**Hand-over note: machine-tending cell**

I visited an integrator who automates small machining shops. He needs a ready-made cell to load vertical mills overnight: a six-axis robot arm, a stock of blanks and safety guarding with doors. He fits each cell to one customer's machine and parts, so he'll change the tool, the stock and the guarding's lengths himself, with ordinary tools.

- **Volume and cost:** 60 cells a year. 35,000 € to make, with no more than 20,000 € of tooling in all.
- **Arm:** 1 m reach, and 8 kg at the flange, gripper included. Tool face to ISO 9409-1-50-4-M6.
- **Work:** steel tube blanks, 25 mm across, 50 mm long, 0.12 kg. At least 400 per filling. The chuck opens 1 mm round the blank, so place within ±0.3 mm. The mill may stand idle for 20 s per part change.
- **First machine:** 2,240 mm wide and 1,620 mm high. The base is undercut by 116 mm below a height of 162 mm. Its doors leave 830 mm clear above a 680 mm sill. The blank's seat is 790 mm above the floor, 365 mm behind the front's top edge and 260 mm right of the machine's middle.
- **Space:** 2.8 m wide and 2.4 m deep with the doors shut, under a 3 m ceiling. People need 800 mm clear to walk in.
- **Mass:** 600 kg at most without machine and blanks. It goes in by hand and pallet truck.
- **Supply:** 230 V, 3,000 W; air at 6 bar.
- **Surroundings:** coolant mist and chips, two shifts.
- **Standards:** ISO 10218-2 for the cell, ISO 14119 for door locks, ISO 13857 for safety distances.

We have the usual shop of a machine builder: machining, sheet metal, welding, plastics, printing, electronics and assembly. Suppliers cover castings, mouldings, extrusions, gears, coating and motion parts.

---

**1. What the work asks of the arm**

The blank is light; the rating of 8 kg decides. I take its centre 265 mm beyond the wrist axis, where the tool's middle will lie. The wrist then needs 8 × 9.81 × 0.265 = 21 N m. The elbow needs 8 × 9.81 × 0.765 = 60 N m, plus an estimated 35 for the forearm and wrist. With the links' own weight, I estimate 215 N m at the shoulder, still to be tested.

Axis 1 stands 730 mm in front of the mill's top edge. The chuck is then √(1,095² + 260²) = 1,125 mm away.

**2. Reach from two short links**

The shoulder sits 100 mm ahead of axis 1. The upper arm is 460 mm and the forearm 500 mm, and the elbow stops 30° short of straight. That gives 927 + 100 = 1,027 mm to the wrist centre, and 110 more to the flange.

**3. Heavy drives stay on the turret**

A drive in the elbow would be simpler. Motor and reducer weigh 5.7 kg, though, which adds 5.7 × 9.81 × 0.46 = 26 N m at the shoulder. A direct shoulder drive of this size gives 1.9 × 40/21 × 80 × 0.7 = 203 N m, too little for 241.

So shoulder and elbow are each driven from the turret through two four-bar linkages. The shoulder's linkage multiplies torque by about 2.4 with the upper arm level and 1.6 at full reach, which leaves 330 N m there against 215.

The price is that axes 2 and 3 limit each other. Each has its full range only with the other near its middle.

**4. One large drive, one small one**

The cost limit favours few kinds of drive.

| Axis | Rated torque | Need |
|---|---|---|
| 1 | 1.9 × 32/24 × 80 × 0.7 = 142 N m | acceleration only |
| 2 | 330 N m at full reach | 215 |
| 3 | about 140 N m or more, through its linkage | 95 |
| 4 to 6 | 27 N m | 21 |

Axes 1 to 3 share a flat 540 W servo motor and a size 32 strain wave reducer. Axes 4 to 6 share one motor cartridge with brake and encoder; on axis 4 its flange is wider. A crossed roller ring, 90 × 210 × 25 mm, carries the turret, so axis 1's reducer has no output bearing of its own.

**5. Joints that see brake stops**

The forked pivots run on ball bearings and ground 20 mm pins. The short links carry the largest forces, so they have roller bearings and 7075 bodies. Their crank pins are one piece with 42CrMo4 cranks. Steel pins with polyurethane sleeves end the travel of the three large drives.

I estimate 21 kN on the shoulder rocker's near bearing in a brake stop, against 27 allowed. The shoulder shaft's left cheek bearing is worse off. At the end of the elbow's travel, a brake stop puts 14 kN on the link, and 14 × 164 / 193 = 12 kN of it on this bearing. A 6006 ball bearing is usually rated for 8.3 kN at rest, too little even for a rare stop, so this joint misses its need. A roller bearing of that size, NU 1006, bears about 17, but it comes unsealed, so its sealing and the shaft's endwise hold have to be worked out and the stop tested.

**6. Two grippers, one trip into the mill**

One gripper would have to carry the finished part out before it fetched a blank. Two stand in a V, each 45° off the flange's axis, and swap parts in one entry. A bought rotary feed-through brings power to them, and air to a blow-off nozzle. It comes off with four screws, a plug and a hose, and leaves the integrator a plain standard flange.

**7. Blanks on both sides of the arm**

Two trays of 13 × 18 pockets hold 468 blanks. Open fingers reach 25 mm from a blank's axis; at 48 mm pitch the next blank begins at 35.5 mm. The pockets lie 281 to 1,167 mm from axis 1, and the fingers reach 275 to 1,175 mm pointing straight down.

Trays on floor legs of their own would need aligning at each site. These hang from the arm's base, so arm and pockets keep their places. The more loaded tray arm, a 40 × 60 × 4 mm tube, carries about 217 N m, or 20 MPa. The trays unscrew if the integrator wants others.

**8. Guarding that can be cut to another machine**

Welded steel frames would fix the size and weigh more: 3.5 kg/m for a 40 × 40 × 3 mm tube. The 40 × 40 mm aluminium profile weighs about 2.2 kg/m, which saves some 80 kg over 63 m. It is sawn to length and joined by screws in its slots.

Solid panels hold back chips and mist; the top stays open. At the mill, a filler on each side follows the undercut and leaves a 5 mm gap.

The mill's roof, only 1,620 mm high, would be a low place in the barrier. A framed pane between the side walls' last posts closes the space above it, up to about 2,600 mm. It leaves a 10 mm gap, for its lower profile may sag some 4 mm. It is framed on the floor: under a 3 m ceiling, a pane 900 mm high can't slide down between standing posts.

The front's panes have the same trouble, and the model still slides them in from above. The column's pane is 1,449 mm high; that column can be framed on the floor too, if ties on the inside then hold the transoms to it. The transom panes lack only 5 mm, as 2,596 + 409 = 3,005, but their way in has to be worked out.

**9. Few wires through the turning axes**

Drivers in a cabinet would send every motor, brake and encoder lead through axis 1. With a driver beside each motor, 16 conductors do: four 48 V pairs, four 24 V lines and two CAN pairs. One board design serves all six axes.

At a stop the drives slow down. After 0.5 s a relay cuts 48 V and the supply that brakes and grippers share; the encoders stay on. A gripper left on could still crush a finger with 300 N. Cut off, its own brake holds the blank, and its absolute encoder knows the jaws' place afterwards. On the wrist's bus, brakes and grippers draw 10/24 + 3 × 6/24 + 1.2 = 2.4 A, so this supply is fused at 3 A.

The loom follows the right side of the arm, with a 4 mm air hose. The left fork plate has an empty way for a line that the integrator adds.

**10. Processes for 60 a year**

- **Arm structure:** 6061 milled from plate and bar. Castings would need patterns and still need the same bores machined. The carrier's two axle seats are cut in one set-up.
- **Pins, shafts, spacers:** turned; running seats are ground.
- **Side covers:** vacuum formed ASA, with 7° draft. Injection moulds could take the whole tooling budget.
- **Hood and small covers:** printed and painted, with no tooling.
- **Base and tray frames:** S235 tube and laser-cut plate, welded and powder coated.
- **Tray sheets, brackets:** laser cut, folded where needed.
- **Fence:** sawn profile and sheet; the metal panels are laser cut.
- **Bought:** motors, reducers, bearings, belts, feed-through, grippers, controller, locks, hinges, console and hand panel.

**11. Assembly and service**

1. Build the wrist, forearm and carrier. Close the upper arm round carrier and shoulder shaft.
2. Pin the rod, coupler and shoulder rocker.
3. Build the turret base, and centre its reducer with a dial gauge. Four pilots lie between the reducer's two halves, so their errors add up.
4. Add the right cheek with its drive, the turret base, then the left cheek. Setting pins hold crank and lever.
5. Lay the arm's wires, then fit the tool and the covers.
6. Anchor the base, add the trays, slide the arm onto the base and drive its two dowels in from below. The model still sets them first, from above.
7. Screw each side bay together, stand and tie the bays, hang the doors, and set the fillers to the mill. Two people lift the roof pane's frame, 28 kg, onto 10 mm packers on the mill's roof and tie it to the last posts.

Covers come off singly. The looms part at plugs under the right side cover and the left forearm cover.

**12. Check against the brief**

- **60 a year:** not shown. The processes suit it and need no hard moulds, but the shop's hours per cell have to be worked out.
- **35,000 € and 20,000 € tooling:** not costed. Shared drives, one board and formed covers serve them, but parts and tools must be priced before release.
- **1 m reach:** met, 1,027 mm to the wrist centre.
- **8 kg:** met for holding still, by calculation, on every axis. Acceleration and the shoulder's estimated load are to be tested. The double gripper and feed-through take about 3.5 kg of it.
- **Tool face:** met; four M6 threads on a 50 mm circle, a 31.5 mm recess and a 6 mm pin hole.
- **Changes by the integrator:** met; hex keys free tool and trays, and a saw, drill and M8 tap alter the fence's profiles.
- **400 blanks:** met, 468. The nearest and farthest pockets are only 6 and 8 mm inside the fingers' reach. At each tray's far corner the idle gripper may touch the fence panel, so that pocket is to be tested.
- **±0.3 mm, 20 s idle:** to be tested.
- **First machine:** met; the chuck at 1,125 mm is within reach, and the forearm, about 180 mm wide, passes the 830 mm opening.
- **Space:** met; 2,518 mm wide over the foot plates, about 2,300 mm deep over the hand panel, 2,600 mm high.
- **Walk-in width:** met; about 900 mm at the doors, beside the door stop, and 846 − 40 = 806 mm behind them, in front of the trays. Only 6 mm are to spare, so the base must be anchored to that measure. This sets the side walls' length: 220 mm less would leave only about 590.
- **600 kg:** met, an estimated 508 kg. The heaviest lift is the arm, about 95 kg, onto a base 655 mm high. Four people would bear 24 kg each, too much for so awkward a load; it needs a high-lift pallet truck. The forks lie under the foot, so the arm must be slid across before its dowels go in.
- **Supply:** air met, as the unit is set for 6 bar; power not shown. The 48 V supply alone gives 48 × 55 = 2,640 W. If losses and the 24 V side take more than the other 360 W, its current must be limited.
- **Coolant and two shifts:** lip seal, gaskets and sealed bearings are there; to be tested. The life of reducers, belts and twisting wires has to be worked out.
- **ISO 14119:** two-channel guard locks with escape release and one-way screws; to be tested.
- **ISO 10218-2:** missed as yet. The arm can reach the front fence, 1,005 mm from axis 1, and its tool the side walls and the roof pane too. Only the controller's limits keep them off. A safety-rated position monitor must stop the drives before that; whether the encoders suit it, and its cost, have to be worked out.
- **ISO 13857:** missed as yet at the floor, and open in height. About 2,600 mm on every side counts as 2,500 in the standard's table, so the position monitor must keep whatever moves above 2,200 mm 100 mm behind the fence; without the roof pane it would be only 1,620 mm above the mill. How far the arm keeps from the 5 and 10 mm gaps round the mill depends on the position monitor, and is open with it. Under the fence 50 mm are open, which calls for 850 mm to the tool. At the trays' outer pockets it comes within √(99² + 598²) = 606 mm. Strips under the low rails, the doors' too, must close this gap to 15 mm; 120 mm are then enough.

Some clearances inside the arm are under 2 mm, among them the tail over the hood, and the folded forearm under the upper arm. They stay open until tolerances and the links' give are added up; where parts could touch, hood or arm web must be cut back.

The model doesn't have these yet, and all hold up its release:

- position monitor
- the left cheek's roller bearing
- strips under the fence's low rails
- a way in for the front's panes under a 3 m ceiling
- the arm's two dowels driven in last, from below

design.py (build123d, millimetres) builds the pieces and their assembly, and ends with product, the parts list, where each made piece names the folder of its shop programs. Its other words: bodies: what moves as one, the first standing still; joins: how the copies of a body hold; joints: a tree, each at 0 in the pose drawn; stops: copies that meet at the end of a range; loops: pins that close a linkage; couples: gears, screws, belts and cables; order: each copy with the way it comes from, and how far; show: about six seconds of the product at work; stands: false if it is held, hung or bolted down; mounted: what a wall, door or bench holds; yearly: how many are made in a year; spec: the ratings, loads, sizes and flows of such a product; drives: what moves each axis; tools: tool points with their payload; harnesses: wires and cables with their ends, holds and runs, cut to length; tolerances: datums, sizes and fits that matter, by piece. Part 1 of 6:

FILE: design.py
"""Machine tending cell: a six-axis arm with four-bar drives (1 m, 8 kg), its base and trays, and the fence."""

import math
from contextlib import contextmanager

from build123d import *


# ---- Axes and linkages. Points are (forward, up) from the middle of the foot's underside.
ARM_AT = (1045, 1235, 655)
SHOULDER = (100, 570)
UPPER_ARM, FOREARM, WRIST = 460, 500, 110
UPPER_POSE, FORE_POSE = 0, -30  # above level
SHOULDER_RANGE, ELBOW_RANGE = (-2, 98), (-105, 0)
TURRET_RANGE, ROLL_RANGE, BEND_RANGE, FLANGE_RANGE = 170, 170, 115, 300
TAIL, TAIL_ANGLE, REAR_COUPLER = 380, 139, 380
ROCKER_AT, ROCKER = (184, 452), 236
ROCKER_INPUT, ROCKER_ANGLE, SHOULDER_CRANK, SHOULDER_LINK = 110, 82, 95, 170
CARRIER_TAIL, CARRIER_ANGLE, ROD, ELBOW_ROCKER = 210, 182, 482, 200
ROD_KNUCKLE, ROD_SLOT, ROD_SHANK, ROD_FORK = 108, 200, 286, 378  # along the rod from its rear pin
ELBOW_LEVER, LEVER_ANGLE, ELBOW_CRANK, ELBOW_LINK = 70, -158, 68, 195
ELBOW_ROCKER_SWING = (88, 212)
STOP_MARGIN, LEVER_HUB, ROCKER_HUB = 1, 30, 26

# ---- Across the arm: distances from its middle plane
EYE, PRONG_IN, PRONG_OUT = 22, 24, 40
BLADE, ROD_IN, ROD_OUT = 10, 12, 22  # the rod's rear joint is narrow enough to swing through the rear coupler's fork
SIDE_IN, SIDE_OUT, FORK_OUT, ELBOW_CAP_OUT = 42, 57, 72, 88
LINK_IN, LINK_OUT, LINK_BOSS_OUT, CRANK_IN, CRANK_STEP, CRANK_OUT = 59, 75, 78, 76, 79, 89
CHEEK_IN, CHEEK_OUT = 90, 110

# ---- Standard parts
PITCH = {3: 0.5, 4: 0.7, 5: 0.8, 6: 1, 8: 1.25, 10: 1.5, 12: 1.75}
CLEAR = {3: 3.4, 4: 4.5, 5: 5.5, 6: 6.6, 8: 9, 10: 11, 12: 13.5}  # ISO 273
COUNTERBORE = {3: 6.5, 4: 7.5, 5: 9.5, 6: 11, 8: 15, 10: 18}
CAP_HEAD = {3: (5.5, 2.5), 4: (7, 3), 5: (8.5, 4), 6: (10, 5), 8: (13, 6), 10: (16, 8), 12: (18, 10)}  # ISO 4762: head, key
BUTTON_HEAD = {3: (5.7, 2), 4: (7.6, 2.5), 5: (9.5, 3), 6: (10.5, 4), 8: (14, 5), 12: (21, 8)}  # ISO 7380
BEARINGS = {"3004": (20, 27, 42, 16), "6004": (20, 27, 42, 12), "6006": (30, 38, 55, 13), "6804": (20, 23.8, 32, 7), "6805": (25, 28.8, 37, 7),
            "NUP204": (20, 30, 47, 14), "NUP205": (25, 35, 52, 15)}
RACEWAYS = {"3004": (25, 10), "6804": (22.4, 3), "NUP204": (26.5, 8), "NUP205": (31.5, 9)}  # diameter and width, where the balls or rollers alone locate the outer ring
LEAD_IN, DOWEL, DOWEL_FIT, PRESS_FIT = 0.5, 6, 0.01, 0.02
K5, SQUEEZE = 0.01, 0.5  # over size: a shaft in a bearing, and rubber in its seat
STANDOFF_STUD, PEG, PEG_DEPTH, TAPE_T, TAPE_GAP = 5, 4.8, 6, 1.5, 1.1
PIN, PIN_HEAD, PIN_HEAD_H, PIN_END_GAP = 20, 26, 3, 0.3
PIN_COLLAR, LINK_EYE, LINK_BOSS, EYE_SINK, FORK_PLAY, SEAT_FLOAT, AXLE_SPACER_D = 28, 30, 56, 2, 0.05, 0.4, 32
RING_BORE, RING_T, RING_GROOVE, RING_GROOVE_W = 43.6, 1.5, 48.2, 1.6  # bore snap ring SB 47
SHAFT, AXLE, AXLE_SEAT, KEY_W, KEY_H, KEYWAY_TO = 30, 25, 6, 8, 7, 18.3  # keys to DIN 6885
KEYWAY_W, KEYWAY_BAND = KEY_W - 0.03, 0.015  # P9 in shaft and hubs: the keys sit tight, for the elbow's torque reverses
SHAFT_KEYS = ((0, 70, 0), (-73.5, 32, LEVER_ANGLE), (-73.5, 32, LEVER_ANGLE + 180))  # middle, length, angle
STOP_D, STOP_NECK, STOP_SHANK, STOP_DEPTH, STOP_COLLAR, STOP_H, STOP_CIRCLE = 22, 14, 16, 18, 0.8, 11, 82
CRANK_ZERO, LEVER_ZERO, DISC_ZERO, DISC_ZERO_ANGLE = 76, 38, 174.5, 75  # where setting pins hold the axes at zero

# ---- Foot and turret
FOOT_D, FOOT_FLANGE_D, FOOT_FLANGE_H, FOOT_H, FOOT_BOLTS, FOOT_EAR = 340, 364, 14, 59, 150, 22
FOOT_DOWELS = [(0, 170), (170, 0)]
FOOT_TROUGH, FOOT_CELLAR, SOCKET_FACE, SOCKET_Z, AIR_PORT_Y, AIR_INLET_L = 30, 20, -178, 35, 25, 16
SLEW_BORE, SLEW_SPLIT, SLEW_D, SLEW_Z, SLEW_H, SLEW_INNER_PCD, SLEW_OUTER_PCD = 90, 148, 210, 39, 25, 113, 187
SEAL_BORE, SEAL_D, SEAL_H, SEAL_Z, STOP_RADIUS, STOP_Z = 316, 326, 7, 55, 120, 48
SLEW_BOLTS, SOCKET_D, SOCKET_HOLE, SOCKET_SCREWS = 12, 25.4, 23, 12.3  # bearing RU148; socket of shell size 16
DISC_D, DISC_Z, BLOCK_Z, BLOCK_FLOOR, BLOCK_TOP = 360, 61, 77, 97, 180
BLOCK_R, BLOCK_REAR, BLOCK_BOX, HOOD_LOW, HOOD_HIGH = 113, -186, 61, 203, 222
HOOD_BROW, HOOD_BROW_ANGLE = -80, 30  # where the hood's box begins to rise, and how steeply
DISC_COLLAR, DISC_COLLAR_H, HUB_LAND, CENTRING_FIT = 140, 5, 10, 0.01
BLOCK_SCREW_R, BLOCK_SCREW_ANGLES = 95, (0, 60, -60, 120, -120, 150, -150)
CHEEK_SCREWS = [(x, z) for x in (-50, 50) for z in (112, 160)]
CHEEK_DOWELS = [(-50, 136), (50, 136)]
BRIDGE_X, BRIDGE_T, BRIDGE_SCREWS, BRIDGE_TIE, BRIDGE_EDGE_TIE, MOUNT_H = -52, 1.9, (-61, 61), -20, 42, 3
GUIDE_HOLE, GUIDE_BORE, GUIDE_TONGUE = 22, 18, 36
HOOD_SCREWS = [(98, 22), (98, -22), (-72, 72), (-72, -72)]

# ---- Large drives (axes 1 to 3), measured from the reducer's output face
LARGE_PILOT, LARGE_FLANGE, LARGE_PCD, LARGE_OUTPUT, LARGE_OUTPUT_PCD, LARGE_BORE = 113, 138, 125, 84, 62, 36
LARGE_SEAT, LARGE_FLANGE_TOP, LARGE_INPUT, MOTOR_SHAFT = 21, 33, 32, 14
MOTOR_D, MOTOR_L, MOTOR_FACE, MOTOR_PCD, MOTOR_PILOT, BELT_CENTRES = 100, 70, 78, 70, 50, 125
MOTOR_PLATE, MOTOR_PLATE_T, MOTOR_POSTS, PULLEY_Z = 102, 5, 44, 84
POST_D, POST_PILOT, POST_BORE = 20, 15, 9
MOTOR_TEETH, INPUT_TEETH, SHOULDER_TEETH, WRIST_TEETH, RATIO = 24, 32, (21, 40), 32, 80

# ---- Side covers: x runs up their length from the lower centre
COVER_AT, COVER_LEAN, COVER_CENTRES = (50, 270), 75, 198
COVER_SHEET, COVER_WALL, COVER_GAP = 4.75, 3, 0.3  # before and after forming, and the trimmed rim's clearance
COVER_R, COVER_KNEE, COVER_H, COVER_DRAFT, COVER_SLOPE, COVER_SKIRT = 98, 66, 85, 7, 34, 15
COVER_BOSS, COVER_BOSS_H, REDUCER_ALONG, DRIVER_ALONG = 72, 10, 113, 222
COVER_SCREWS = [(10, 90), (10, -90), (160, 90), (160, -90), (COVER_CENTRES, -18)]  # along the middle line, and the angle from there to the wall
COVER_SCREW_Z, CLEAT_W, CLEAT_SCREW_R, CLEAT_EDGE = 38, 12, 82, 6
CHEEK_INLET, CHEEK_OUTLET, WIRE_HOLE = (-80, 0), (246, 58), 18
CHEEK_TIES = {"motor": (55, -72), "driver": (182, -62), "low": (-40, 68), "middle": (70, 76), "high": (182, 64)}

# ---- Upper arm: outlines are (x, y, radius) about the shoulder; the fork's sizes run from the elbow along its own middle
FORK_LEAN, FORK_CENTRES, FORK_REAR_R, FORK_FRONT_R, ELBOW_CAP_REAR = 12.5, 318, 57, 52, -92
TAIL_BACK = [(-8, 105, 40), (-194, 228, 36)]
TAIL_BELLY = [(-68, 90, -30), (-62, 60, -30), (0, 0, 48), (70, -122, -38)]
FORK_SCREWS = [(-304, 38), (-256, 38), (-193, 26), (-193, -36), (-142, -17), (-266, -24)]
FORK_DOWELS = [(-310, -32), (-150, 30)]
SIDE_HOLLOW = [(-262, -40, 14), (-222, -129, -80), (-182, -39, 14)]  # room for the rolled forearm when the elbow is folded
WEB_HOLLOW = [(-270, -38, 14), (-226, -101, -60), (*FORK_SCREWS[3], 7)]
WEB_TROUGH, WEB_TROUGH_HALF, WEB_TROUGH_FLOOR = (-250, -165), 20, 39.5
FORK_PLUGS, CAP_PLUG = [(-303, 0), (-282, 0)], (-36, 20)
FORK_FIXINGS = [(x, y) for x in (-316, -270) for y in (-13, 13)]  # spare threads round the plugs
ELBOW_CAP_SCREWS = [(-58, -36), (-58, 36), (38, 0)]
ELBOW_BORE, GROOVE_W, GROOVE_DEPTH = 18, 18, 10

# ---- Carrier and forearm
CARRIER_HALF, CARRIER_FRONT, CARRIER_FLOOR, LID_T = 40, 50, -26, 4.76
LID_SCREWS, LID_PLUG = [(-121, 26), (-121, -26), (30, 32), (30, -32)], (-78, 0)
TUBE_D, TUBE_FLOOR, TUBE_PCD, TUBE_SPIGOT, ROLL_FACE = 79, 10, 46, 30, 190
BOX_FRONT, BOX_HALF, PLATE_IN, PLATE_OUT, PLATE_R = -129, 44, 46, 58, 47
BOX_SCREWS = [(x, y) for x in (-303, -136) for y in (-33, 33)]
BOX_DOWELS = [(-303, 0), (-136, 0)]
FORE_COVER_CENTRES, FORE_COVER_ROWS = 250, [(0, 46), (20, 44), (28, 37)]
FORE_COVER_FIELD, FIELD_R, FIELD_DEPTH = -100, 28, 0.9
FORE_COVER_SCREWS = [(-244, 33), (-244, -33), (-85, 28), (-85, -28)]
WRIST_BELT_CENTRES, FORE_DRIVER_X, CARRIER_DRIVER_X, BOX_CAP, BOX_CAP_T = 180, -254, -66, 68, 8
FOOT_TIE, SIDE_TIE, CARRIER_TIE, FLOOR_TIE, BOX_TIE, PLATE_TIE = (-85, 2), (-385, 4), (-12, 27), (4, 8), (-246, -26), (-106, 0)

# ---- Wrist drives (axes 4 to 6)
SMALL_PILOT, SMALL_PCD, SMALL_OUTPUT_PCD, SMALL_SPIGOT, SMALL_SEAT, SMALL_L = 63, 71, 41, 22, 16, 26
ROLL_D, ROLL_PCD, ROLL_OUTPUT, ROLL_OUTPUT_PCD, ROLL_SEAT, ROLL_L, ROLL_COLLAR = 90, 84, 70, 62, 21, 33, 92
CARTRIDGE_D, CARTRIDGE_FLANGE, CARTRIDGE_PCD, STATOR_D, LEAD_RADIUS, BRAKE_LEAD = 62, 8, 56, 50, 21, 112
HOUSING_END, SHIELD_END, BRAKE_END, ENCODER_END = -36, -44, -57, -64
FRONT_BEARING, REAR_BEARING, WAVE_FITTED, WAVE_FREE = -8, -41, 1.5, 3
MOTOR_RING_BORE, MOTOR_RING_T, MOTOR_GROOVE, MOTOR_GROOVE_W, MOTOR_RING_PLAY = 29.8, 1.2, 32.8, 1.3, 0.03  # bore snap ring SB 32
FRONT_SHOULDER, FRONT_MOUTH, MOTOR_GROOVE_Z = FRONT_BEARING + BEARINGS["6804"][3], -10.5, FRONT_BEARING - MOTOR_RING_T - MOTOR_RING_PLAY
SMALL_MOUTH, ROLL_MOUTH, GENERATOR_SEAT = 48, 54, 3
WRIST_PULLEY_W, BEND_STUB, BEND_FLAT, SET_SCREW_L, SET_SCREW_ANGLES = 11, 12, 5.5, 8, (90, -30)  # the bend reducer's input shaft has a flat under each set screw
LINER_D, LINER_L, LINER_OUT, SUPPORT_T, SUPPORT_BORE, TURRET_LINER_D, TURRET_LINER_BORE, TURRET_LINER_L = 15, 113, 6, 5, 17, 24, 21, 118
WRIST_HALF, WRIST_REAR, WRIST_STEP, WRIST_CAP_L, WRIST_PLUG, THIN_WALL = 42, -45, 10, 68, 49, 2.4
HOSE_D, AIR_OUTLET, TOOL_SOCKET, TOOL_SOCKET_H, TORQUE_ARM_SCREWS = 4, (-5, 0), (-20, 15), 10, [(24, 0), (46, 0)]
FLANGE_D, FLANGE_T, FLANGE_PCD, FLANGE_RECESS = 63, 10, 50, 31.5  # ISO 9409-1-50-4-M6

# ---- Driver board and gripper
BOARD, BOARD_T, BOARD_HOLES, BOARD_CORNER = 64, 1.6, 28, 4
SOCKETS = {"J1": (-16.1, -25), "J2": (-0.5, -25), "J3": (0, 26.6), "J4": (27, 18), "J5": (27, -15)}  # bus in and out, motor, brake, encoder
FEED_H, FEED_COLLAR, FEED_RING_D, FEED_RING, FEED_PORT_Z, FEED_PORTS, FEED_SOCKET_Z, FEED_LUG = 42, 70, 82, (2, 26), 14, 15, 35, 6  # the rotary feed-through
AIR_WAY, AIR_WAY_D, O_RING, O_RING_SEAT = [(-23, 0)], 3, (6, 2), 1.55
ADAPTER, ADAPTER_H, ADAPTER_SEAT, GRIPPER_H, JAW_H, JAW_AT, JAW_STROKE, PINION_R = 70, 46, 24, 64, 10, 20, 6, 4
HEAD, HEAD_AT, HEAD_HALF, HEAD_PILOT, HEAD_SCREWS, HEAD_TILT = 56, 113, 33, 14, 17, 45  # the grippers stand in a V, their axes meeting at HEAD_AT
NECK_W, NECK_T, NECK_FROM, NECK_SCREWS = 48, 4.76, 4, (14, 38)
GRIPPER_SCREWS = [(26, 23), (-26, -23)]
NOZZLE_D, NOZZLE_LEGS, NOZZLE_ANGLE, NOZZLE_BEND, NOZZLE_Z, NOZZLE_IN = 6, (35, 122), 67, 15, 24, 10
FINGER_L, FINGER_HOLLOW, FINGER_SCREWS = 45, 23, [(4, 6), (4, -6)]

# ---- Fence: 40 x 40 profile, slot 8
FENCE_W, FENCE_H, LONG_BAY, SHORT_BAY, DOOR_BAY = 2470, 2600, 1655, 480, 950  # the long bay leaves 806 to walk in front of the trays
PROFILE, SLOT, LIP, CORE, KEY_HOLE, POST_CAP_H, FOOT_PLATE_T = 40, 8, 4.3, 6.8, 7.5, 4, 9.53
LOW_RAIL, MID_RAIL, COLUMN_RAIL, TRANSOM, DOOR_TOP_RAIL = 70, 957, 1103, 2143, 2098
ROOF_RAIL, ROOF_TIE, ROOF_PLAY = 1650, 1700, 0.2  # the frame over the mill's roof: it leaves 10 there, and may sag 4
DOOR_GAP, HINGE_OUT, HINGE_LEVELS, DOOR_SWING, STILE_CAP_H = 4, 8, (184, 1080, 1982), 200, 2
PANE_T, COLUMN_PANEL_T, PANE_BITE, GASKET_BITE, HEADER_H, HEADER_T = 5, 4.76, 8, 12.25, 172, 1
HANDLE_Z, HANDLE_CENTRES, LOCK_Z, LOCK_SCREWS, ACTUATOR_Z = 1194, 150, 815, (20, 110), 968
LOCK_SLOT, LOCK_OVERTRAVEL = (10, 36), 8
BUFFER_D, BUFFER_H, BUFFER_AT, DOOR_STOP_H, DOOR_STOP_T = 30, 20, 42, 56, 12
FILLER_BACK, FILLER_GAP, FILLER_SPLIT, FILLER_NUTS = 12, 5, MID_RAIL + 20, {"panel": (130, 510, 890), "pane": (1050, 1300, 1550)}
CONSOLE_Z, CONSOLE_CENTRES, CONSOLE_BUTTONS = 1445, 280, (78, 26, -26, -78)
SLOT_NUT_HOLES, BRACKET_SCREWS, GROMMET_Z, AIR_UNIT_SCREWS = (-16, 16), (-40, 40), 866, (-68, 68)
CABLE_DROP = 72  # from a socket to the hole that takes its cable through the post
SHELF_L, SHELF_SCREWS = 400, [(x, y) for x in (-160, 160) for y in (-60, 60)]
SHELF_ANCHORS = [(x, y) for x in (-160, 160) for y in (-114, 114)]
PANEL_Z, PANEL_TILT, SHEET_T, BRACKET_T, BEND_R = 996, 15, 3.04, 4.76, {3.04: 4, 4.76: 6}
PANEL_W, PANEL_H, PANEL_T, SCREEN, PANEL_STOP, PANEL_COLLAR = 290, 214, 42, (186, 124), 18, 14
BRACKET_W, BRACKET_FOOT, BRACKET_REACH, BRACKET_LEG = 120, 60, 74, 110
KEYHOLE, PANEL_HANGS, PANEL_LEAD, RELEASE_Z, RAIL_TIE = 42, 62, (-112, -56), 65, 56
REEL_D, REEL_W, REEL_X, REEL_FIXED = 240, 70, 200, 670
PANEL_EARTH_Z, LEG_EARTH_Z, PLATE_EARTH_X = 440, 260, 33
CONTROLLER, CONTROLLER_Y, CONTROLLER_Z, CONTROLLER_FACE = (440, 175, 300), 1203, 90, (146, 222)

# ---- Base and trays
BASE_PLATE, BASE_PLATE_T, PAD, PAD_T, LEG, LEG_WALL, BRACE_Z = 400, 19.05, 160, 12.7, 80, 6, 160  # below the plate
BEAM_W, BEAM_H, BEAM_WALL, TRAY_ARM_L, END_PLATE_T = 40, 60, 4, 860, 9.53
END_PLATE_SCREWS = [(x, z) for x in (-18, 18) for z in (-48, 48)]
TRAY_COLUMNS, TRAY_ROWS, TRAY_PITCH, TRAY_X, TRAY_OUT, TRAY_Z = 13, 18, 48, 1158, 688, 618
TRAY_FLOOR_T, GRID_T, TRAY_BARS, TRAY_SCREWS = 4.76, 4.76, 7 * TRAY_PITCH, 5.5 * TRAY_PITCH  # the screws lie between the pockets
BLANK_D, BLANK_BORE, BLANK_H = 25, 15, 50

# ---- The mill that the cell serves
MILL_FRONT, MILL_BACK, MILL_RIGHT, MILL_LEFT, MILL_TOP, MILL_SKIRT = 1775, 2770, 115, 2355, 1620, 448
MILL_LEAN, MILL_WALL, MILL_JAMB, MILL_ROOF, MILL_BAND = 5, 20, 40, 60, 1485  # the front leans back; MILL_FRONT is its top edge
MILL_BROW, MILL_NOTCH, MILL_LINTEL, MILL_HATCH, MILL_REAR = 1885, 2022, 2075, (2145, 2128), 2710  # the roof's edges, and the rear wall
MILL_UNDERCUT, MILL_FEET, MILL_TOE, MILL_PAN = (116, 162), 50, 1780, 400
MILL_OPENING, MILL_SILL, MILL_TRACK, MILL_WINDOW, PENDANT_X = (700, 1786), 657, 680, (714, 1429), 1560
MILL_DOOR_W, MILL_DOOR_T, MILL_DOOR_BACK, MILL_DOOR_TOP, MILL_DOOR_TRAVEL = 565, 20, 50, 1552, 412
MILL_STILE, MILL_DOOR_WINDOW, MILL_HANDLE, MILL_DOOR_STOP = 80, (790, 1480), (790, 1090), 3
MILL_HEAD, MILL_HEAD_TOP, MILL_COLUMN_BACK, MILL_SPINDLE, MILL_NOSE = (1100, 1390), 1942, 3270, (2350, 1245), 1300
MILL_DRUM, MILL_DRUM_R, MILL_DRUM_SIDES, MILL_CAROUSEL = (2450, 1736), 310, (1400, 1830), (2435, 1620)
MILL_TABLE, MILL_TABLE_AT, MILL_TABLE_TOP, MILL_SADDLE = (356, 914), (2200, 1235), 740, 570
FIXTURE, CHUCK_D, MILL_SOCKET = (2140, 975, 790), 125, (MILL_TOE, 1258, 110)


# ======== Geometry of the linkages

UP, DOWN, AHEAD, BACK, LEFT, RIGHT = (0, 0, 1), (0, 0, -1), (1, 0, 0), (-1, 0, 0), (0, 1, 0), (0, -1, 0)
CUT = Mode.SUBTRACT
ORIGIN = [(0, 0)]


def polar(radius, angle, about=(0, 0)):
    return (about[0] + radius * math.cos(math.radians(angle)), about[1] + radius * math.sin(math.radians(angle)))


def heading(a, b):
    return math.degrees(math.atan2(b[1] - a[1], b[0] - a[0]))


def knee(a, first, b, second, hand):
    """Where a link from a meets a link from b."""
    span = math.dist(a, b)
    return polar(first, heading(a, b) + hand * math.degrees(math.acos((first**2 + span**2 - second**2) / (2 * first * span))), a)


def on_cover(points):
    return [polar(y, COVER_LEAN + 90, polar(x, COVER_LEAN, COVER_AT)) for x, y in points]


def cover_radius(z, inset=0):
    return COVER_R - z * math.tan(math.radians(COVER_DRAFT)) - inset / math.cos(math.radians(COVER_DRAFT))


def on_fork(points):
    return [polar(y, FORK_LEAN + 90, polar(x, FORK_LEAN, (UPPER_ARM, 0))) for x, y in points]


def ring(pcd, count, start=0, about=(0, 0)):
    return [polar(pcd / 2, start + 360 * k / count, about) for k in range(count)]


def square(half, about=(0, 0)):
    return [(about[0] + x, about[1] + y) for x in (-half, half) for y in (-half, half)]


def at_z(z, points=ORIGIN):
    return [(x, y, z) for x, y in points]


def at_y(y, points=ORIGIN):
    return [(x, y, z) for x, z in points]


def at_x(x, points=ORIGIN):
    return [(x, y, z) for y, z in points]


CRANK_AT, MOTOR_AT = on_cover([(REDUCER_ALONG, 0), (REDUCER_ALONG - BELT_CENTRES, 0)])


def shoulder_chain(upper):
    """Tail pin, rocker pin, rocker input pin and crank pin, with the upper arm at that angle."""
    tail = polar(TAIL, upper + TAIL_ANGLE, SHOULDER)
    rocker = knee(ROCKER_AT, ROCKER, tail, REAR_COUPLER, 1)
    driven = polar(ROCKER_INPUT, heading(ROCKER_AT, rocker) + ROCKER_ANGLE, ROCKER_AT)
    return tail, rocker, driven, knee(CRANK_AT, SHOULDER_CRANK, driven, SHOULDER_LINK, -1)


def elbow_chain(rocker):
    """Lever pin and crank pin, with the elbow rocker at that angle."""
    lever = polar(ELBOW_LEVER, rocker + LEVER_ANGLE, SHOULDER)
    return lever, knee(CRANK_AT, ELBOW_CRANK, lever, ELBOW_LINK, -1)


def stop_place(centre, pin, hand, hub=LARGE_OUTPUT / 2, circle=STOP_CIRCLE):
    """A stop pin beside the flank of a crank or lever, at an end of its swing."""
    aside = math.degrees(math.acos((hub - PIN) / math.dist(centre, pin)) - math.acos((hub + STOP_D / 2) / circle))
    return polar(circle, heading(centre, pin) + hand * (aside + STOP_MARGIN), centre)


ELBOW = polar(UPPER_ARM, UPPER_POSE, SHOULDER)
TAIL_PIN, ROCKER_PIN, INPUT_PIN, SHOULDER_CRANK_PIN = shoulder_chain(UPPER_POSE)
CARRIER_PIN = polar(CARRIER_TAIL, FORE_POSE + CARRIER_ANGLE, ELBOW)
ROD_PIN = knee(SHOULDER, ELBOW_ROCKER, CARRIER_PIN, ROD, 1)
LEVER_PIN, ELBOW_CRANK_PIN = elbow_chain(heading(SHOULDER, ROD_PIN))
SHOULDER_STOPS = [stop_place(CRANK_AT, shoulder_chain(UPPER_POSE + end)[3], hand) for end, hand in zip(SHOULDER_RANGE, (-1, 1))]
ELBOW_STOPS = [stop_place(SHOULDER, elbow_chain(ELBOW_ROCKER_SWING[0])[0], -1, LEVER_HUB, ELBOW_LEVER),
               stop_place(CRANK_AT, elbow_chain(ELBOW_ROCKER_SWING[1])[1], 1)]
SHOULDER_ZERO = [polar(CRANK_ZERO, heading(CRANK_AT, SHOULDER_CRANK_PIN), CRANK_AT)]
ELBOW_ZERO = [polar(CRANK_ZERO, heading(CRANK_AT, ELBOW_CRANK_PIN), CRANK_AT), polar(LEVER_ZERO, heading(SHOULDER, LEVER_PIN), SHOULDER)]
TURRET_ZERO = [polar(DISC_ZERO, DISC_ZERO_ANGLE)]
SPACERS = {"Short pin spacer": ("6004", 2 * (EYE - EYE_SINK - BEARINGS["6004"][3])), "Long pin spacer": ("6004", 2 * (PRONG_OUT - EYE_SINK - BEARINGS["6004"][3])),
           "Hub spacer": ("NUP205", 2 * (PRONG_OUT - BEARINGS["NUP205"][3])), "Generator spacer": ("6804", GENERATOR_SEAT + 1)}  # bearing, length
PIVOT_WASHER_T = EYE_SINK + PRONG_IN - EYE - FORK_PLAY
LINK_BEARING_IN = LINK_OUT - BEARINGS["NUP204"][3]
BLOCK_SCREWS = [polar(BLOCK_SCREW_R, angle) for angle in BLOCK_SCREW_ANGLES]
SLEW_INNER_BOLTS, SLEW_OUTER_BOLTS = (ring(pcd, SLEW_BOLTS, 180 / SLEW_BOLTS) for pcd in (SLEW_INNER_PCD, SLEW_OUTER_PCD))
ROLL_BOLTS, ROLL_OUTPUT_BOLTS = ring(ROLL_PCD, 12), ring(ROLL_OUTPUT_PCD, 16, 11.25)
NOZZLE_TIP = polar(NOZZLE_LEGS[1], NOZZLE_ANGLE, (NOZZLE_LEGS[0], 0))
TURRET_DRIVE_Z = BLOCK_FLOOR - LARGE_SEAT
POST_L = CRANK_OUT + MOTOR_FACE - CHEEK_OUT
TUBE_L = ROLL_FACE - ROLL_L - CARTRIDGE_FLANGE - CARRIER_FRONT
BOX_REAR = ROLL_FACE - FOREARM
WRIST_FRONT = WRIST - FLANGE_T - SMALL_L - CARTRIDGE_FLANGE
HALF = PROFILE / 2
TOP_RAIL = FENCE_H - POST_CAP_H - HALF
TIE_Z = TOP_RAIL - SLOT_NUT_HOLES[1]
COLUMN_Y = (PROFILE + DOOR_BAY + HALF, FENCE_W - PROFILE - DOOR_BAY - HALF)
RAILS = {"long": LONG_BAY - 2 * PROFILE, "short": SHORT_BAY - 2 * PROFILE, "transom": DOOR_BAY,
         "column": COLUMN_Y[1] - COLUMN_Y[0] - PROFILE, "door": DOOR_BAY - 2 * DOOR_GAP - 2 * PROFILE,
         "roof": FENCE_W - 4 * PROFILE - 2 * ROOF_PLAY}
OPENINGS = {"Long panel": ("long", LOW_RAIL, MID_RAIL), "Long pane": ("long", MID_RAIL, TOP_RAIL),
            "Short panel": ("short", LOW_RAIL, MID_RAIL), "Short pane": ("short", MID_RAIL, TOP_RAIL),
            "Door panel": ("door", LOW_RAIL, MID_RAIL), "Door pane": ("door", MID_RAIL, DOOR_TOP_RAIL),
            "Column panel": ("column", LOW_RAIL, COLUMN_RAIL), "Column pane": ("column", COLUMN_RAIL, TOP_RAIL),
            "Transom pane": ("transom", TRANSOM, TOP_RAIL), "Roof pane": ("roof", ROOF_RAIL, TOP_RAIL)}
TRAY = (TRAY_COLUMNS * TRAY_PITCH, TRAY_ROWS * TRAY_PITCH)
TRAY_GRID = [((i - (TRAY_COLUMNS - 1) / 2) * TRAY_PITCH, (k - (TRAY_ROWS - 1) / 2) * TRAY_PITCH) for i in range(TRAY_COLUMNS) for k in range(TRAY_ROWS)]
TRAY_FIXINGS = [(x, y) for x in (-TRAY_SCREWS, TRAY_SCREWS) for y in (-TRAY_BARS, TRAY_BARS)]
TRAY_ARM_Z = TRAY_Z - TRAY_FLOOR_T - BEAM_W - BEAM_H / 2
BRACKET_FOLDS = [(BRACKET_T / 2, -BRACKET_FOOT), (BRACKET_T / 2, 0), (BRACKET_REACH, 0), polar(BRACKET_LEG, PANEL_TILT - 90, (BRACKET_REACH, 0))]
SHELF_FOLDS = [(hand * y, z) for hand in (-1, 1) for y, z in ((90, CONTROLLER_Z - SHEET_T / 2), (90, SHEET_T / 2), (130, SHEET_T / 2))[::hand]]
CLEATS = [(x, angle, CLEAT_SCREW_R - 0.3 * (x == COVER_CENTRES)) for x, angle in COVER_SCREWS]  # in the round end a cleat bears on its edges
CLEAT_FOLDS = [(-CLEAT_EDGE, SHEET_T / 2), *[(cover_radius(z, COVER_WALL + SHEET_T / 2) - CLEAT_SCREW_R, z) for z in (SHEET_T / 2, COVER_SCREW_Z + CLEAT_EDGE)]]
FILLER_REACH = MILL_RIGHT - HALF - FILLER_GAP
FILLER_MIDDLE = ((FILLER_REACH - FILLER_BACK) / 2, (FILLER_SPLIT + MILL_TOP) / 2)
REEL_OUTLET = (FENCE_W / 2 - PANEL_LEAD[0] - COLUMN_Y[1], GROMMET_Z - REEL_FIXED, 20)
REEL_HUB = (REEL_OUTLET[0], REEL_OUTLET[1] + 12 - REEL_D / 2, REEL_X - PROFILE)
MILL_MIDDLE, MILL_INSIDE = sum(MILL_OPENING) / 2, (MILL_RIGHT + MILL_WALL, MILL_LEFT - MILL_WALL)
LEG_L = ARM_AT[2] - BASE_PLATE_T - PAD_T


# ======== Sketches and features, used inside BuildPart


def outline(*circles):
    """The outline drawn taut round circles (x, y, radius), anticlockwise; a negative radius is a hollow."""
    tangents = []
    for a, b in zip(circles, circles[1:] + circles[:1]):
        out = heading(a, b) - math.degrees(math.acos((a[2] - b[2]) / math.dist(a[:2], b[:2])))
        tangents.append((polar(a[2], out, a), polar(b[2], out, b), polar(1, out + 90)))
    with BuildSketch() as sketch:
        with BuildLine():
            for (start, end, way), following in zip(tangents, tangents[1:] + tangents[:1]):
                Line(start, end)
                if math.dist(end, following[0]) > 1e-6:
                    TangentArc(end, following[0], tangent=way)
        make_face()
    return sketch.sketch


def oblong(x0, x1, y0, y1, r=0):
    return outline((x0 + r, y0 + r, r), (x1 - r, y0 + r, r), (x1 - r, y1 - r, r), (x0 + r, y1 - r, r))


def centred(width, height, r=0):
    return oblong(-width / 2, width / 2, -height / 2, height / 2, r)


def corners(*points):
    with BuildSketch() as sketch:
        with BuildLine():
            Polyline(*points, close=True)
        make_face()
    return sketch.sketch


def slab(sketch, start, end, mode=Mode.ADD, plane=Plane.XY):
    """Extrudes a sketch between two levels of a plane."""
    extrude(plane.offset(start) * sketch, amount=end - start, dir=plane.z_dir, mode=mode)


def block(x0, x1, y0, y1, z0, z1, mode=Mode.ADD):
    with Locations((x0, y0, z0)):
        Box(x1 - x0, y1 - y0, z1 - z0, align=Align.MIN, mode=mode)


def facing(points, out):
    return [Plane(origin=point, z_dir=out).location for point in points]


def bosses(points, out, d, height):
    with Locations(*facing(points, out)):
        Cylinder(d / 2, height, align=(Align.CENTER, Align.CENTER, Align.MIN))


def spigot(point, out, d, height):
    bosses([point], out, d, height - LEAD_IN)
    with Locations(*facing([Vector(point) + Vector(out) * height], out)):
        Cone(d / 2, d / 2 - LEAD_IN, LEAD_IN, align=(Align.CENTER, Align.CENTER, Align.MAX))


def holes(points, out, d, depth, sink=0):
    """Holes from points on a face that looks along out; sink is the depth of a 90 degree countersink."""
    with Locations(*facing(points, out)):
        Cylinder(d / 2, depth, align=(Align.CENTER, Align.CENTER, Align.MAX), mode=CUT)
        if sink:
            Cone(d / 2, d / 2 + sink, sink, align=(Align.CENTER, Align.CENTER, Align.MAX), mode=CUT)


def seats(points, out, d, depth):
    """Fitted bores with a lead-in."""
    holes(points, out, d, depth, LEAD_IN)


def tapped(points, out, size, depth, through=False):
    holes(points, out, size, depth)
    if not through:
        holes(points, out, round(size - PITCH[size] + 0.01, 1), depth + 2 * PITCH[size])


def counterbored(points, out, size, depth, head=None):
    holes(points, out, CLEAR[size], depth)
    holes(points, out, COUNTERBORE[size], head or size + 0.5)


def countersunk(points, out, size, depth):
    holes(points, out, CLEAR[size], depth, (2.24 * size - CLEAR[size]) / 2)  # ISO 10642


def turned(*profile, mode=Mode.ADD):
    """Revolves (diameter, z) corners about Z; a third number chamfers that corner."""
    flat = [(c[0] / 2, c[1]) for c in profile]
    points = []
    for k, corner in enumerate(profile):
        neighbours = (flat[k - 1], flat[(k + 1) % len(flat)])
        points += [polar(corner[2], heading(flat[k], n), flat[k]) for n in neighbours] if len(corner) > 2 else [flat[k]]
    revolve(Plane.XZ * corners(*points), Axis.Z, mode=mode)


def tube(bore, d, z0, z1, mode=Mode.ADD):
    turned((bore, z0), (d, z0), (d, z1), (bore, z1), mode=mode)


def lofted(sections, mode=Mode.ADD):
    """Lofts (height, sketch) sections, with creases between them."""
    loft([Pos(0, 0, z) * sketch for z, sketch in sections], ruled=True, mode=mode)


def bearing_seat(size):
    """Diameter (N7) and depth."""
    return BEARINGS[size][2] - PRESS_FIT, BEARINGS[size][3]


def shell(shape, rows, wall, screws=(), size=4):
    """A cover that is open at z = 0. shape(radius) is its outline; each countersunk screw sits at the bottom of a well."""
    well = 2.24 * size + 0.6
    top = rows[-1][0]
    with BuildPart(mode=Mode.PRIVATE) as room:
        inner = [(0, rows[0][1] - wall), *[(z - wall / 2, r - wall) for z, r in rows[1:-1]], (top - wall, rows[-1][1] - wall / 2)]
        lofted([(z, shape(r)) for z, r in inner])
        if screws:
            holes(at_z(top, screws), UP, well + 2 * wall + 1, top)
    lofted([(z, shape(r)) for z, r in rows])
    add(room.part, mode=CUT)
    if screws:
        holes(at_z(top, screws), UP, well, top - 4.3)
        holes(at_z(4.3, screws), UP, CLEAR[size], 4.3, (well - CLEAR[size]) / 2)


# ======== Foot and turret


def make_foot():
    with BuildPart() as foot:
        rim, ear = FOOT_FLANGE_D / 2, math.hypot(FOOT_BOLTS, FOOT_BOLTS)
        ears = [((*polar(rim + 31, a - 15), -30), (*polar(ear, a), FOOT_EAR), (*polar(rim + 31, a + 15), -30), (0, 0, rim)) for a in (45, 135, 225, 315)]
        slab(outline(*[circle for each in ears for circle in each]), 0, FOOT_FLANGE_H)
        slab(outline((0, 0, FOOT_D / 2), (SOCKET_FACE + 4, 32, 4), (SOCKET_FACE + 4, -32, 4)), FOOT_FLANGE_H, FOOT_H)
        # the trough round the slewing ring, with the stop's ledge and the seal's seat stepped round it
        holes(at_z(FOOT_H), UP, SEAL_D, FOOT_H - SEAL_Z)
        holes(at_z(FOOT_H), UP, 2 * STOP_RADIUS + STOP_D + 2, FOOT_H - STOP_Z)
        holes(at_z(FOOT_H), UP, SLEW_D + 4, FOOT_H - FOOT_TROUGH)
        bosses(at_z(FOOT_TROUGH), UP, SLEW_SPLIT - 4, SLEW_Z - FOOT_TROUGH)
        spigot((0, 0, SLEW_Z), UP, SLEW_BORE - 0.02, 5)
        holes([(STOP_RADIUS, 0, STOP_Z)], UP, STOP_SHANK - PRESS_FIT, STOP_DEPTH + 2)
        holes(at_z(0, TURRET_ZERO), DOWN, DOWEL + DOWEL_FIT, FOOT_FLANGE_H)
        # the underside: room for the screw heads, the wire way and lightening pockets
        holes(at_z(0), DOWN, 134, FOOT_CELLAR)
        slab(oblong(-150, -50, -18, 32, 9), 0, FOOT_CELLAR, CUT)
        slab(oblong(SOCKET_FACE + 12, -112, -20, 34, 9), 0, 38, CUT)
        slab(oblong(SOCKET_FACE + 12, -134, -20, 34, 9), 0, 50, CUT)
        holes(at_z(0, [polar(116, a) for a in (40, 85, 130, -40, -85, -130)]), DOWN, 80, FOOT_TROUGH - 6)
        holes(at_z(FOOT_CELLAR), DOWN, LARGE_BORE, SLEW_Z, 2)
        holes(at_z(SLEW_Z + 5, ring(LARGE_OUTPUT_PCD, 6, 30) + SLEW_INNER_BOLTS), UP, CLEAR[8], SLEW_Z)
        holes(at_z(FOOT_FLANGE_H, square(FOOT_BOLTS)), UP, CLEAR[12], FOOT_FLANGE_H)
        # one dowel locates the foot, the other clocks it in a slot
        seats(at_z(0, FOOT_DOWELS[:1]), DOWN, DOWEL + 3 * DOWEL_FIT, 10)
        slab(outline(*[(*polar(reach, heading(*FOOT_DOWELS), FOOT_DOWELS[1]), DOWEL / 2 + 3 * DOWEL_FIT) for reach in (-1.5, 1.5)]), 0, 10, CUT)
        holes(at_z(FOOT_CELLAR, [FOOT_TIE]), DOWN, PEG, PEG_DEPTH)
        holes([(SOCKET_FACE, 0, SOCKET_Z)], BACK, SOCKET_HOLE, 13)
        tapped(at_x(SOCKET_FACE, square(SOCKET_SCREWS, (0, SOCKET_Z))), BACK, 3, 7)
        tapped([(SOCKET_FACE, AIR_PORT_Y, SOCKET_Z)], BACK, 8, 15, through=True)
        tapped([(SOCKET_FACE, -AIR_PORT_Y, SOCKET_Z)], BACK, 4, 7)  # earth
    return foot.part


def make_turret_hub():  # centres the reducer's cup in the slewing ring's own bore
    height = TURRET_DRIVE_Z - SLEW_Z - 5
    land, pilot = SLEW_BORE - CENTRING_FIT, LARGE_BORE - CENTRING_FIT
    with BuildPart() as hub:
        turned((TURRET_LINER_BORE, 0, LEAD_IN), (land, 0, 1), (land, HUB_LAND, 1), (LARGE_OUTPUT, HUB_LAND), (LARGE_OUTPUT, height, 1), (pilot, height),
               (pilot, height + 4, LEAD_IN), (TURRET_LINER_D + 0.1, height + 4, LEAD_IN), (TURRET_LINER_D + 0.1, 16), (TURRET_LINER_BORE, 16))
        holes(at_z(height, ring(LARGE_OUTPUT_PCD, 6, 30)), UP, CLEAR[8], height)
    return hub.part


def make_turret_disc():  # its two bores centre the reducer on the slewing ring
    thick = BLOCK_Z - DISC_Z
    with BuildPart() as disc:
        turned((0, 0), (DISC_D, 0), (DISC_D, thick, 2), (0, thick))
        spigot((0, 0, thick), UP, DISC_COLLAR - 0.04, DISC_COLLAR_H)
        seats(at_z(0), DOWN, SLEW_D + CENTRING_FIT, SLEW_Z + SLEW_H - DISC_Z)
        holes(at_z(0), DOWN, SLEW_SPLIT + 6, 5)
        seats(at_z(thick + DISC_COLLAR_H), UP, LARGE_PILOT + CENTRING_FIT, thick + DISC_COLLAR_H)
        tapped(at_z(thick, SLEW_OUTER_BOLTS), UP, 8, thick, through=True)
        seats([(-STOP_RADIUS, 0, 0)], DOWN, STOP_SHANK - PRESS_FIT, thick)
        holes(at_z(0, TURRET_ZERO), DOWN, DOWEL + DOWEL_FIT, thick)
        counterbored(at_z(0, BLOCK_SCREWS), DOWN, 6, thick, head=10)
    return disc.part


def turret_plan(inset=0):
    """The block seen from above: a drum with two flats, and the motor box behind it."""
    half = [(62, CHEEK_IN - 20, 20), (-62, CHEEK_IN - 20, 20), (-106, BLOCK_BOX + 20, -20), (BLOCK_REAR + 14, BLOCK_BOX - 14, 14)]
    circles = [(0, 0, BLOCK_R), *half, *[(x, -y, r) for x, y, r in reversed(half)]]
    return outline(*[(x, y, r - inset) for x, y, r in circles])


def make_turret_block():
    ledge = TURRET_DRIVE_Z + MOTOR_FACE
    motor = (-BELT_CENTRES, 0)
    with BuildPart() as turret:
        slab(turret_plan(), BLOCK_Z, BLOCK_TOP)
        seats(at_z(BLOCK_Z), DOWN, DISC_COLLAR, DISC_COLLAR_H + 0.5)
        # rooms of the reducer, the belt and the motor
        holes(at_z(BLOCK_TOP), UP, LARGE_FLANGE + 6, BLOCK_TOP - BLOCK_FLOOR)
        slab(oblong(BLOCK_REAR + 6, -40, -54, 54, 9), ledge, BLOCK_TOP, CUT)
        holes(at_z(ledge, [motor]), UP, MOTOR_D + 8, ledge - BLOCK_Z)
        slab(oblong(-110, -40, -32, 32, 9), BLOCK_FLOOR, ledge, CUT)
        holes(at_z(BLOCK_FLOOR), UP, LARGE_PILOT + 1, BLOCK_FLOOR - BLOCK_Z)
        tapped(at_z(BLOCK_FLOOR, ring(LARGE_PCD, 8, 22.5)), UP, 6, BLOCK_FLOOR - BLOCK_Z, through=True)
        tapped(at_z(BLOCK_Z, BLOCK_SCREWS), DOWN, 6, 16)
        tapped(at_z(ledge, square(MOTOR_POSTS, motor)), UP, 5, 10)
        tapped(at_z(BLOCK_TOP, HOOD_SCREWS), UP, 4, 8)
        tapped([(BRIDGE_X, y, BLOCK_TOP) for y in BRIDGE_SCREWS], UP, 3, 8)
        for y, out in ((CHEEK_IN, LEFT), (-CHEEK_IN, RIGHT)):
            tapped(at_y(y, CHEEK_SCREWS), out, 10, 19)
            seats(at_y(y, CHEEK_DOWELS), out, DOWEL - DOWEL_FIT, 8)
    return turret.part


def make_turret_hood():
    low, high = HOOD_LOW - BLOCK_TOP, HOOD_HIGH - BLOCK_TOP

    def box(inset):
        return oblong(BLOCK_REAR + inset, -78 - inset, inset - BLOCK_BOX, BLOCK_BOX - inset, 18 - inset)

    def nose(inset):  # the rocker swings past here
        return corners((66, low - inset), (120, low - 16 - inset), (120, high), (66, high))

    def brow(inset):  # the upper arm's tail comes down here when the shoulder runs into its upper stop
        foot = polar(inset, -90 - HOOD_BROW_ANGLE, (HOOD_BROW, low))
        crest = polar(50, 180 - HOOD_BROW_ANGLE, foot)
        return corners(foot, (0, foot[1]), (0, crest[1]), crest)

    with BuildPart() as hood:
        slab(turret_plan(0.5), 0, low)
        slab(nose(0), -CHEEK_IN, CHEEK_IN, CUT, Plane.XZ)
        lofted([(low, box(1)), (high - 4, box(2)), (high, box(6))])
        slab(brow(0), -CHEEK_IN, CHEEK_IN, CUT, Plane.XZ)
        with BuildPart(mode=CUT):
            slab(turret_plan(0.5 + THIN_WALL), 0, low - THIN_WALL)
            slab(nose(THIN_WALL), -CHEEK_IN, CHEEK_IN, CUT, Plane.XZ)
        with BuildPart(mode=CUT):
            lofted([(low - THIN_WALL, box(4)), (high - 5, box(4.5)), (high - THIN_WALL, box(7))])
            slab(brow(THIN_WALL), -CHEEK_IN, CHEEK_IN, CUT, Plane.XZ)
        for x, y in HOOD_SCREWS:
            bosses([(x, y, 0)], UP, 14, low - (9 if x > 0 else 1))
        counterbored(at_z(low, HOOD_SCREWS), UP, 4, low, head=low - 4)
        inlet = on_cover([CHEEK_INLET])[0][0]
        block(inlet - 12, inlet + 12, -CHEEK_IN, CHEEK_IN, 0, low - THIN_WALL, CUT)  # wire ways to the cheeks
    return hood.part


def make_cable_bridge():  # takes the loom on the axis, clear of the fixed liner's rim, and carries it over the belt
    with BuildPart() as bridge:
        slab(centred(24, 134, 5), 0, BRIDGE_T)
        slab(outline((0, GUIDE_TONGUE / 2, 0), (0, -GUIDE_TONGUE / 2, 0), (-BRIDGE_X, 0, GUIDE_TONGUE / 2)), 0, BRIDGE_T)
        holes([(-BRIDGE_X, 0, BRIDGE_T)], UP, GUIDE_HOLE, BRIDGE_T)
        holes([(0, y, BRIDGE_T) for y in BRIDGE_SCREWS], UP, CLEAR[3], BRIDGE_T)
        holes(at_z(BRIDGE_T, [*ring(13, 2, -37, (0, BRIDGE_TIE)), (-7, BRIDGE_EDGE_TIE)]), UP, 4.5, BRIDGE_T)  # for the ties
    return bridge.part


def make_motor_plate():
    with BuildPart() as plate:
        slab(centred(MOTOR_PLATE, MOTOR_PLATE, 9), 0, MOTOR_PLATE_T)
        seats(at_z(0), DOWN, MOTOR_PILOT + 0.04, MOTOR_PLATE_T)
        countersunk(at_z(MOTOR_PLATE_T, ring(MOTOR_PCD, 4)), UP, 5, MOTOR_PLATE_T)
        tapped(at_z(MOTOR_PLATE_T, square(BOARD_HOLES)), UP, 3, MOTOR_PLATE_T, through=True)
        with BuildSketch():
            with Locations(*square(MOTOR_POSTS)):
                SlotCenterToCenter(3, CLEAR[5])  # the belt is tensioned here
        extrude(amount=MOTOR_PLATE_T, mode=CUT)
    return plate.part


def make_motor_post():  # four of them lead the motor's heat into the cheek, at about 2 W/K
    with BuildPart() as pillar:
        turned((POST_BORE, -2.5), (POST_PILOT - 0.1, -2.5, LEAD_IN), (POST_PILOT - 0.1, 0), (POST_D, 0), (POST_D, POST_L), (POST_BORE, POST_L))
    return pillar.part

def cheek(stops, zero, wire_holes, hand):
    thick = CHEEK_OUT - CHEEK_IN
    rim = COVER_R + 4
    upper = on_cover([(COVER_CENTRES, 0)])[0]
    with BuildPart() as plate:
        slab(outline((-70, BLOCK_Z + 4, 4), (72, BLOCK_Z + 4, 4), (116, 138, -40), (*COVER_AT, rim), (*ROCKER_AT, 26),
                     (*upper, rim), (*SHOULDER, 44), (*upper, rim), (-54, 180, 20)), 0, thick)
        chamfer(plate.faces().sort_by(Axis.Z)[0].outer_wire().edges(), 1)
        seats(at_z(thick, [CRANK_AT]), UP, LARGE_PILOT + 0.04, thick)
        tapped(at_z(thick, ring(LARGE_PCD, 8, COVER_LEAN + 22.5, CRANK_AT)), UP, 6, 15)
        holes(at_z(thick, [MOTOR_AT]), UP, MOTOR_D + 6, 14)
        posts = on_cover(square(MOTOR_POSTS, (REDUCER_ALONG - BELT_CENTRES, 0)))
        holes(at_z(thick, posts), UP, POST_PILOT, 3)
        tapped(at_z(thick - 3, posts), UP, 5, 11)
        holes(at_z(thick, on_cover([(x, hand * y) for x, y in CHEEK_TIES.values()])), UP, PEG, PEG_DEPTH)
        tapped(at_z(thick, on_cover(square(BOARD_HOLES, (DRIVER_ALONG, 0)))), UP, 3, 7)
        tapped(at_z(thick, on_cover([polar(r, angle, (x, 0)) for x, angle, r in CLEATS])), UP, 4, 8)
        holes(at_z(thick, on_cover(wire_holes)), UP, WIRE_HOLE, thick, 1)
        seats(at_z(0, [SHOULDER]), DOWN, *bearing_seat("6006"))
        holes(at_z(0, [SHOULDER]), DOWN, 48, thick)
        seats(at_z(0, [ROCKER_AT]), DOWN, AXLE + 0.03, AXLE_SEAT)
        counterbored(at_z(thick, [ROCKER_AT]), UP, 8, thick)
        counterbored(at_z(thick, CHEEK_SCREWS), UP, 10, thick)
        seats(at_z(0, CHEEK_DOWELS), DOWN, DOWEL + 3 * DOWEL_FIT, 10)
        seats(at_z(0, stops), DOWN, STOP_SHANK - PRESS_FIT, thick)
        seats(at_z(thick, zero), UP, DOWEL + DOWEL_FIT, thick)
    return plate.part


def make_right_cheek():
    return cheek(SHOULDER_STOPS, SHOULDER_ZERO, [CHEEK_INLET, CHEEK_OUTLET], 1)


def make_left_cheek():
    return mirror(cheek(ELBOW_STOPS, ELBOW_ZERO, [CHEEK_INLET], -1), Plane.XY)


def cover_form(boss):
    """A side cover's outside, with the skirt that is trimmed off after forming."""
    r = cover_radius(-COVER_SKIRT)
    with BuildPart() as form:
        extrude(Pos(0, 0, -COVER_SKIRT) * outline((0, 0, r), (COVER_CENTRES, 0, r)), amount=COVER_SKIRT + COVER_KNEE, taper=COVER_DRAFT)
        extrude(form.faces().sort_by(Axis.Z)[-1], amount=COVER_H - COVER_KNEE, taper=COVER_SLOPE)
        for z, blend in ((COVER_KNEE, 25), (COVER_H, 6)):
            fillet(form.edges().filter_by_position(Axis.Z, z - 0.1, z + 0.1), blend)
        if boss:
            top = COVER_H + COVER_BOSS_H
            with Locations((COVER_CENTRES, 0, top)):
                Cone(COVER_BOSS, COVER_BOSS - 6, COVER_BOSS_H, align=(Align.CENTER, Align.CENTER, Align.MAX))
                fillet(form.edges().sort_by(Axis.Z)[-1], 6)
                Cone(COVER_BOSS - 16, COVER_BOSS - 13, 1, align=(Align.CENTER, Align.CENTER, Align.MAX), mode=CUT)  # recess for the badge
    return form.part


def cover_screw_seats(hand):
    return [Pos(x, 0) * Rot(0, 0, hand * angle) * Pos(cover_radius(COVER_SCREW_Z), 0, COVER_SCREW_Z) * Rot(0, 90 - COVER_DRAFT, 0) for x, angle in COVER_SCREWS]


def side_cover(hand, boss):
    form = cover_form(boss)
    with BuildPart() as cover:
        add(form)
        offset(amount=-COVER_WALL, openings=cover.faces().sort_by(Axis.Z)[0])
        split(bisect_by=Plane.XY.offset(COVER_GAP))
        for seat in cover_screw_seats(hand):
            countersunk([seat.position], Plane(seat).z_dir, 4, 2 * COVER_WALL)
    return cover.part


def make_right_cover():
    return side_cover(1, boss=True)


def make_left_cover():
    return side_cover(-1, boss=False)


def make_cover_cleat():
    with BuildPart() as cleat:
        bent_strip(CLEAT_FOLDS, CLEAT_W, SHEET_T)
        holes(at_z(SHEET_T), UP, CLEAR[4], SHEET_T)
        seat = polar(-COVER_WALL, COVER_DRAFT, (cover_radius(COVER_SCREW_Z) - CLEAT_SCREW_R, COVER_SCREW_Z))
        tapped([(0, *seat)], (0, *polar(1, COVER_DRAFT)), 4, SHEET_T, through=True)
    return cleat.part


# ======== Linkages. Links lie along x, with z across the arm.


def pin_eye(point, top, depth):
    """A reamed hole for a pin, with the recess for its head or cap."""
    holes(at_z(top, [point]), UP, PIN_HEAD + 1, PIN_HEAD_H)
    seats(at_z(top - PIN_HEAD_H, [point]), UP, PIN + 0.03, depth - PIN_HEAD_H)


def bearing_eye(point, half, bearing, sink=EYE_SINK):
    """Two seats from opposite faces. Their mouths centre the washers, and the bore between them the spacer.

    The upper one is tight and locates the eye. The lower one is a sliding fit and deeper, so that no spacer's length loads the races."""
    d, width = bearing_seat(bearing)
    holes(at_z(half, [point]), UP, BEARINGS[bearing][1] + 1, 2 * half)
    for z, out, seat, depth in ((half, UP, d, sink + width), (-half, DOWN, BEARINGS[bearing][2] + 0.01, sink + width + SEAT_FLOAT)):
        holes(at_z(z, [point]), out, d - 5, depth + 1)
        seats(at_z(z, [point]), out, seat, depth)


def fork_eye(point, half=PRONG_OUT):
    pin_eye(point, half, 2 * half)
    holes(at_z(-half, [point]), DOWN, PIN_HEAD + 1, PIN_HEAD_H)


def crank_pin(x, z):
    """The link's pin, in one piece with its crank or lever."""
    length = CRANK_STEP - LINK_BEARING_IN - PIN_END_GAP
    bosses([(x, 0, z)], DOWN, PIN_COLLAR, CRANK_STEP - LINK_OUT)
    spigot((x, 0, z), DOWN, PIN + K5, length)
    tapped([(x, 0, z - length)], DOWN, 5, 12)


def crank(length):
    thick = CRANK_OUT - CRANK_IN
    with BuildPart() as arm:
        slab(outline((0, 0, LARGE_OUTPUT / 2), (length, 0, PIN)), 0, thick)
        spigot((0, 0, thick), UP, LARGE_BORE - 0.02, 3)
        counterbored(at_z(0, ring(LARGE_OUTPUT_PCD, 6, 30)), DOWN, 8, thick)
        block(length - LINK_EYE, length + PIN, -LARGE_OUTPUT, LARGE_OUTPUT, 0, CRANK_STEP - CRANK_IN, CUT)  # room for the link's boss
        crank_pin(length, CRANK_STEP - CRANK_IN)
        seats([(CRANK_ZERO, 0, thick)], UP, DOWEL + DOWEL_FIT, 6)
    return arm.part


def make_shoulder_crank():
    return crank(SHOULDER_CRANK)


def make_elbow_crank():
    return crank(ELBOW_CRANK)


def link(length, below, above):  # a brake stop loads it with 14 kN at most; its roller bearings bear 22
    """below, above: the points where its two edges are hollow. Each outer ring lies between a shoulder and a snap ring."""
    thick, top = LINK_OUT - LINK_IN, LINK_BOSS_OUT - LINK_IN
    with BuildPart() as bar:
        slab(outline((0, 0, LINK_EYE), *[(x, y - 30, -30) for x, y in below], (length, 0, LINK_EYE), *[(x, y + 30, -30) for x, y in reversed(above)]), 0, thick)
        ends = [(0, 0), (length, 0)]
        bosses(at_z(thick, ends), UP, LINK_BOSS, top - thick)
        holes(at_z(top, ends), UP, 41, top)
        seats(at_z(top, ends), UP, bearing_seat("NUP204")[0], LINK_BOSS_OUT - LINK_BEARING_IN)
        holes(at_z(thick + RING_GROOVE_W, ends), UP, RING_GROOVE, RING_GROOVE_W)
    return bar.part


def make_shoulder_link():
    return link(SHOULDER_LINK, [], [(54, 1), (116, 1)])  # bowed round the crank's screws


def make_elbow_link():
    return link(ELBOW_LINK, [(138, -4)], [(54, 1), (138, 18)])  # bowed round the rocker's axle and the lever's hub


def make_shoulder_rocker():
    driven = polar(ROCKER_INPUT, ROCKER_ANGLE)
    with BuildPart() as rocker:
        slab(outline((0, 0, 33), (130, -50, -85), (ROCKER, 0, 27), (140, 62, 34), (*driven, 20)), -EYE, EYE)
        slab(outline((0, 0, 33), (*driven, 20)), -PRONG_OUT, PRONG_OUT)
        bosses(at_z(PRONG_OUT, [driven]), UP, 36, LINK_IN - PRONG_OUT)
        bosses(at_z(LINK_IN, [driven]), UP, PIN_COLLAR, LINK_BEARING_IN - LINK_IN)
        slab(outline((66, 60, 16), (136, 66, 14), (62, 88, 16)), -EYE, EYE, CUT)
        bearing_eye((0, 0), PRONG_OUT, "NUP205", 0)  # the link is overhung: a brake stop puts 21 kN on the near bearing, which bears 27
        bearing_eye((ROCKER, 0), EYE, "6004")
        seats(at_z(LINK_BEARING_IN, [driven]), UP, PIN + 0.03, LINK_BEARING_IN + PRONG_OUT)
        holes(at_z(-PRONG_OUT, [driven]), DOWN, PIN_HEAD + 1, PRONG_OUT + LINK_OUT - 2 * (SIDE_OUT - PIN_HEAD_H))
    return rocker.part
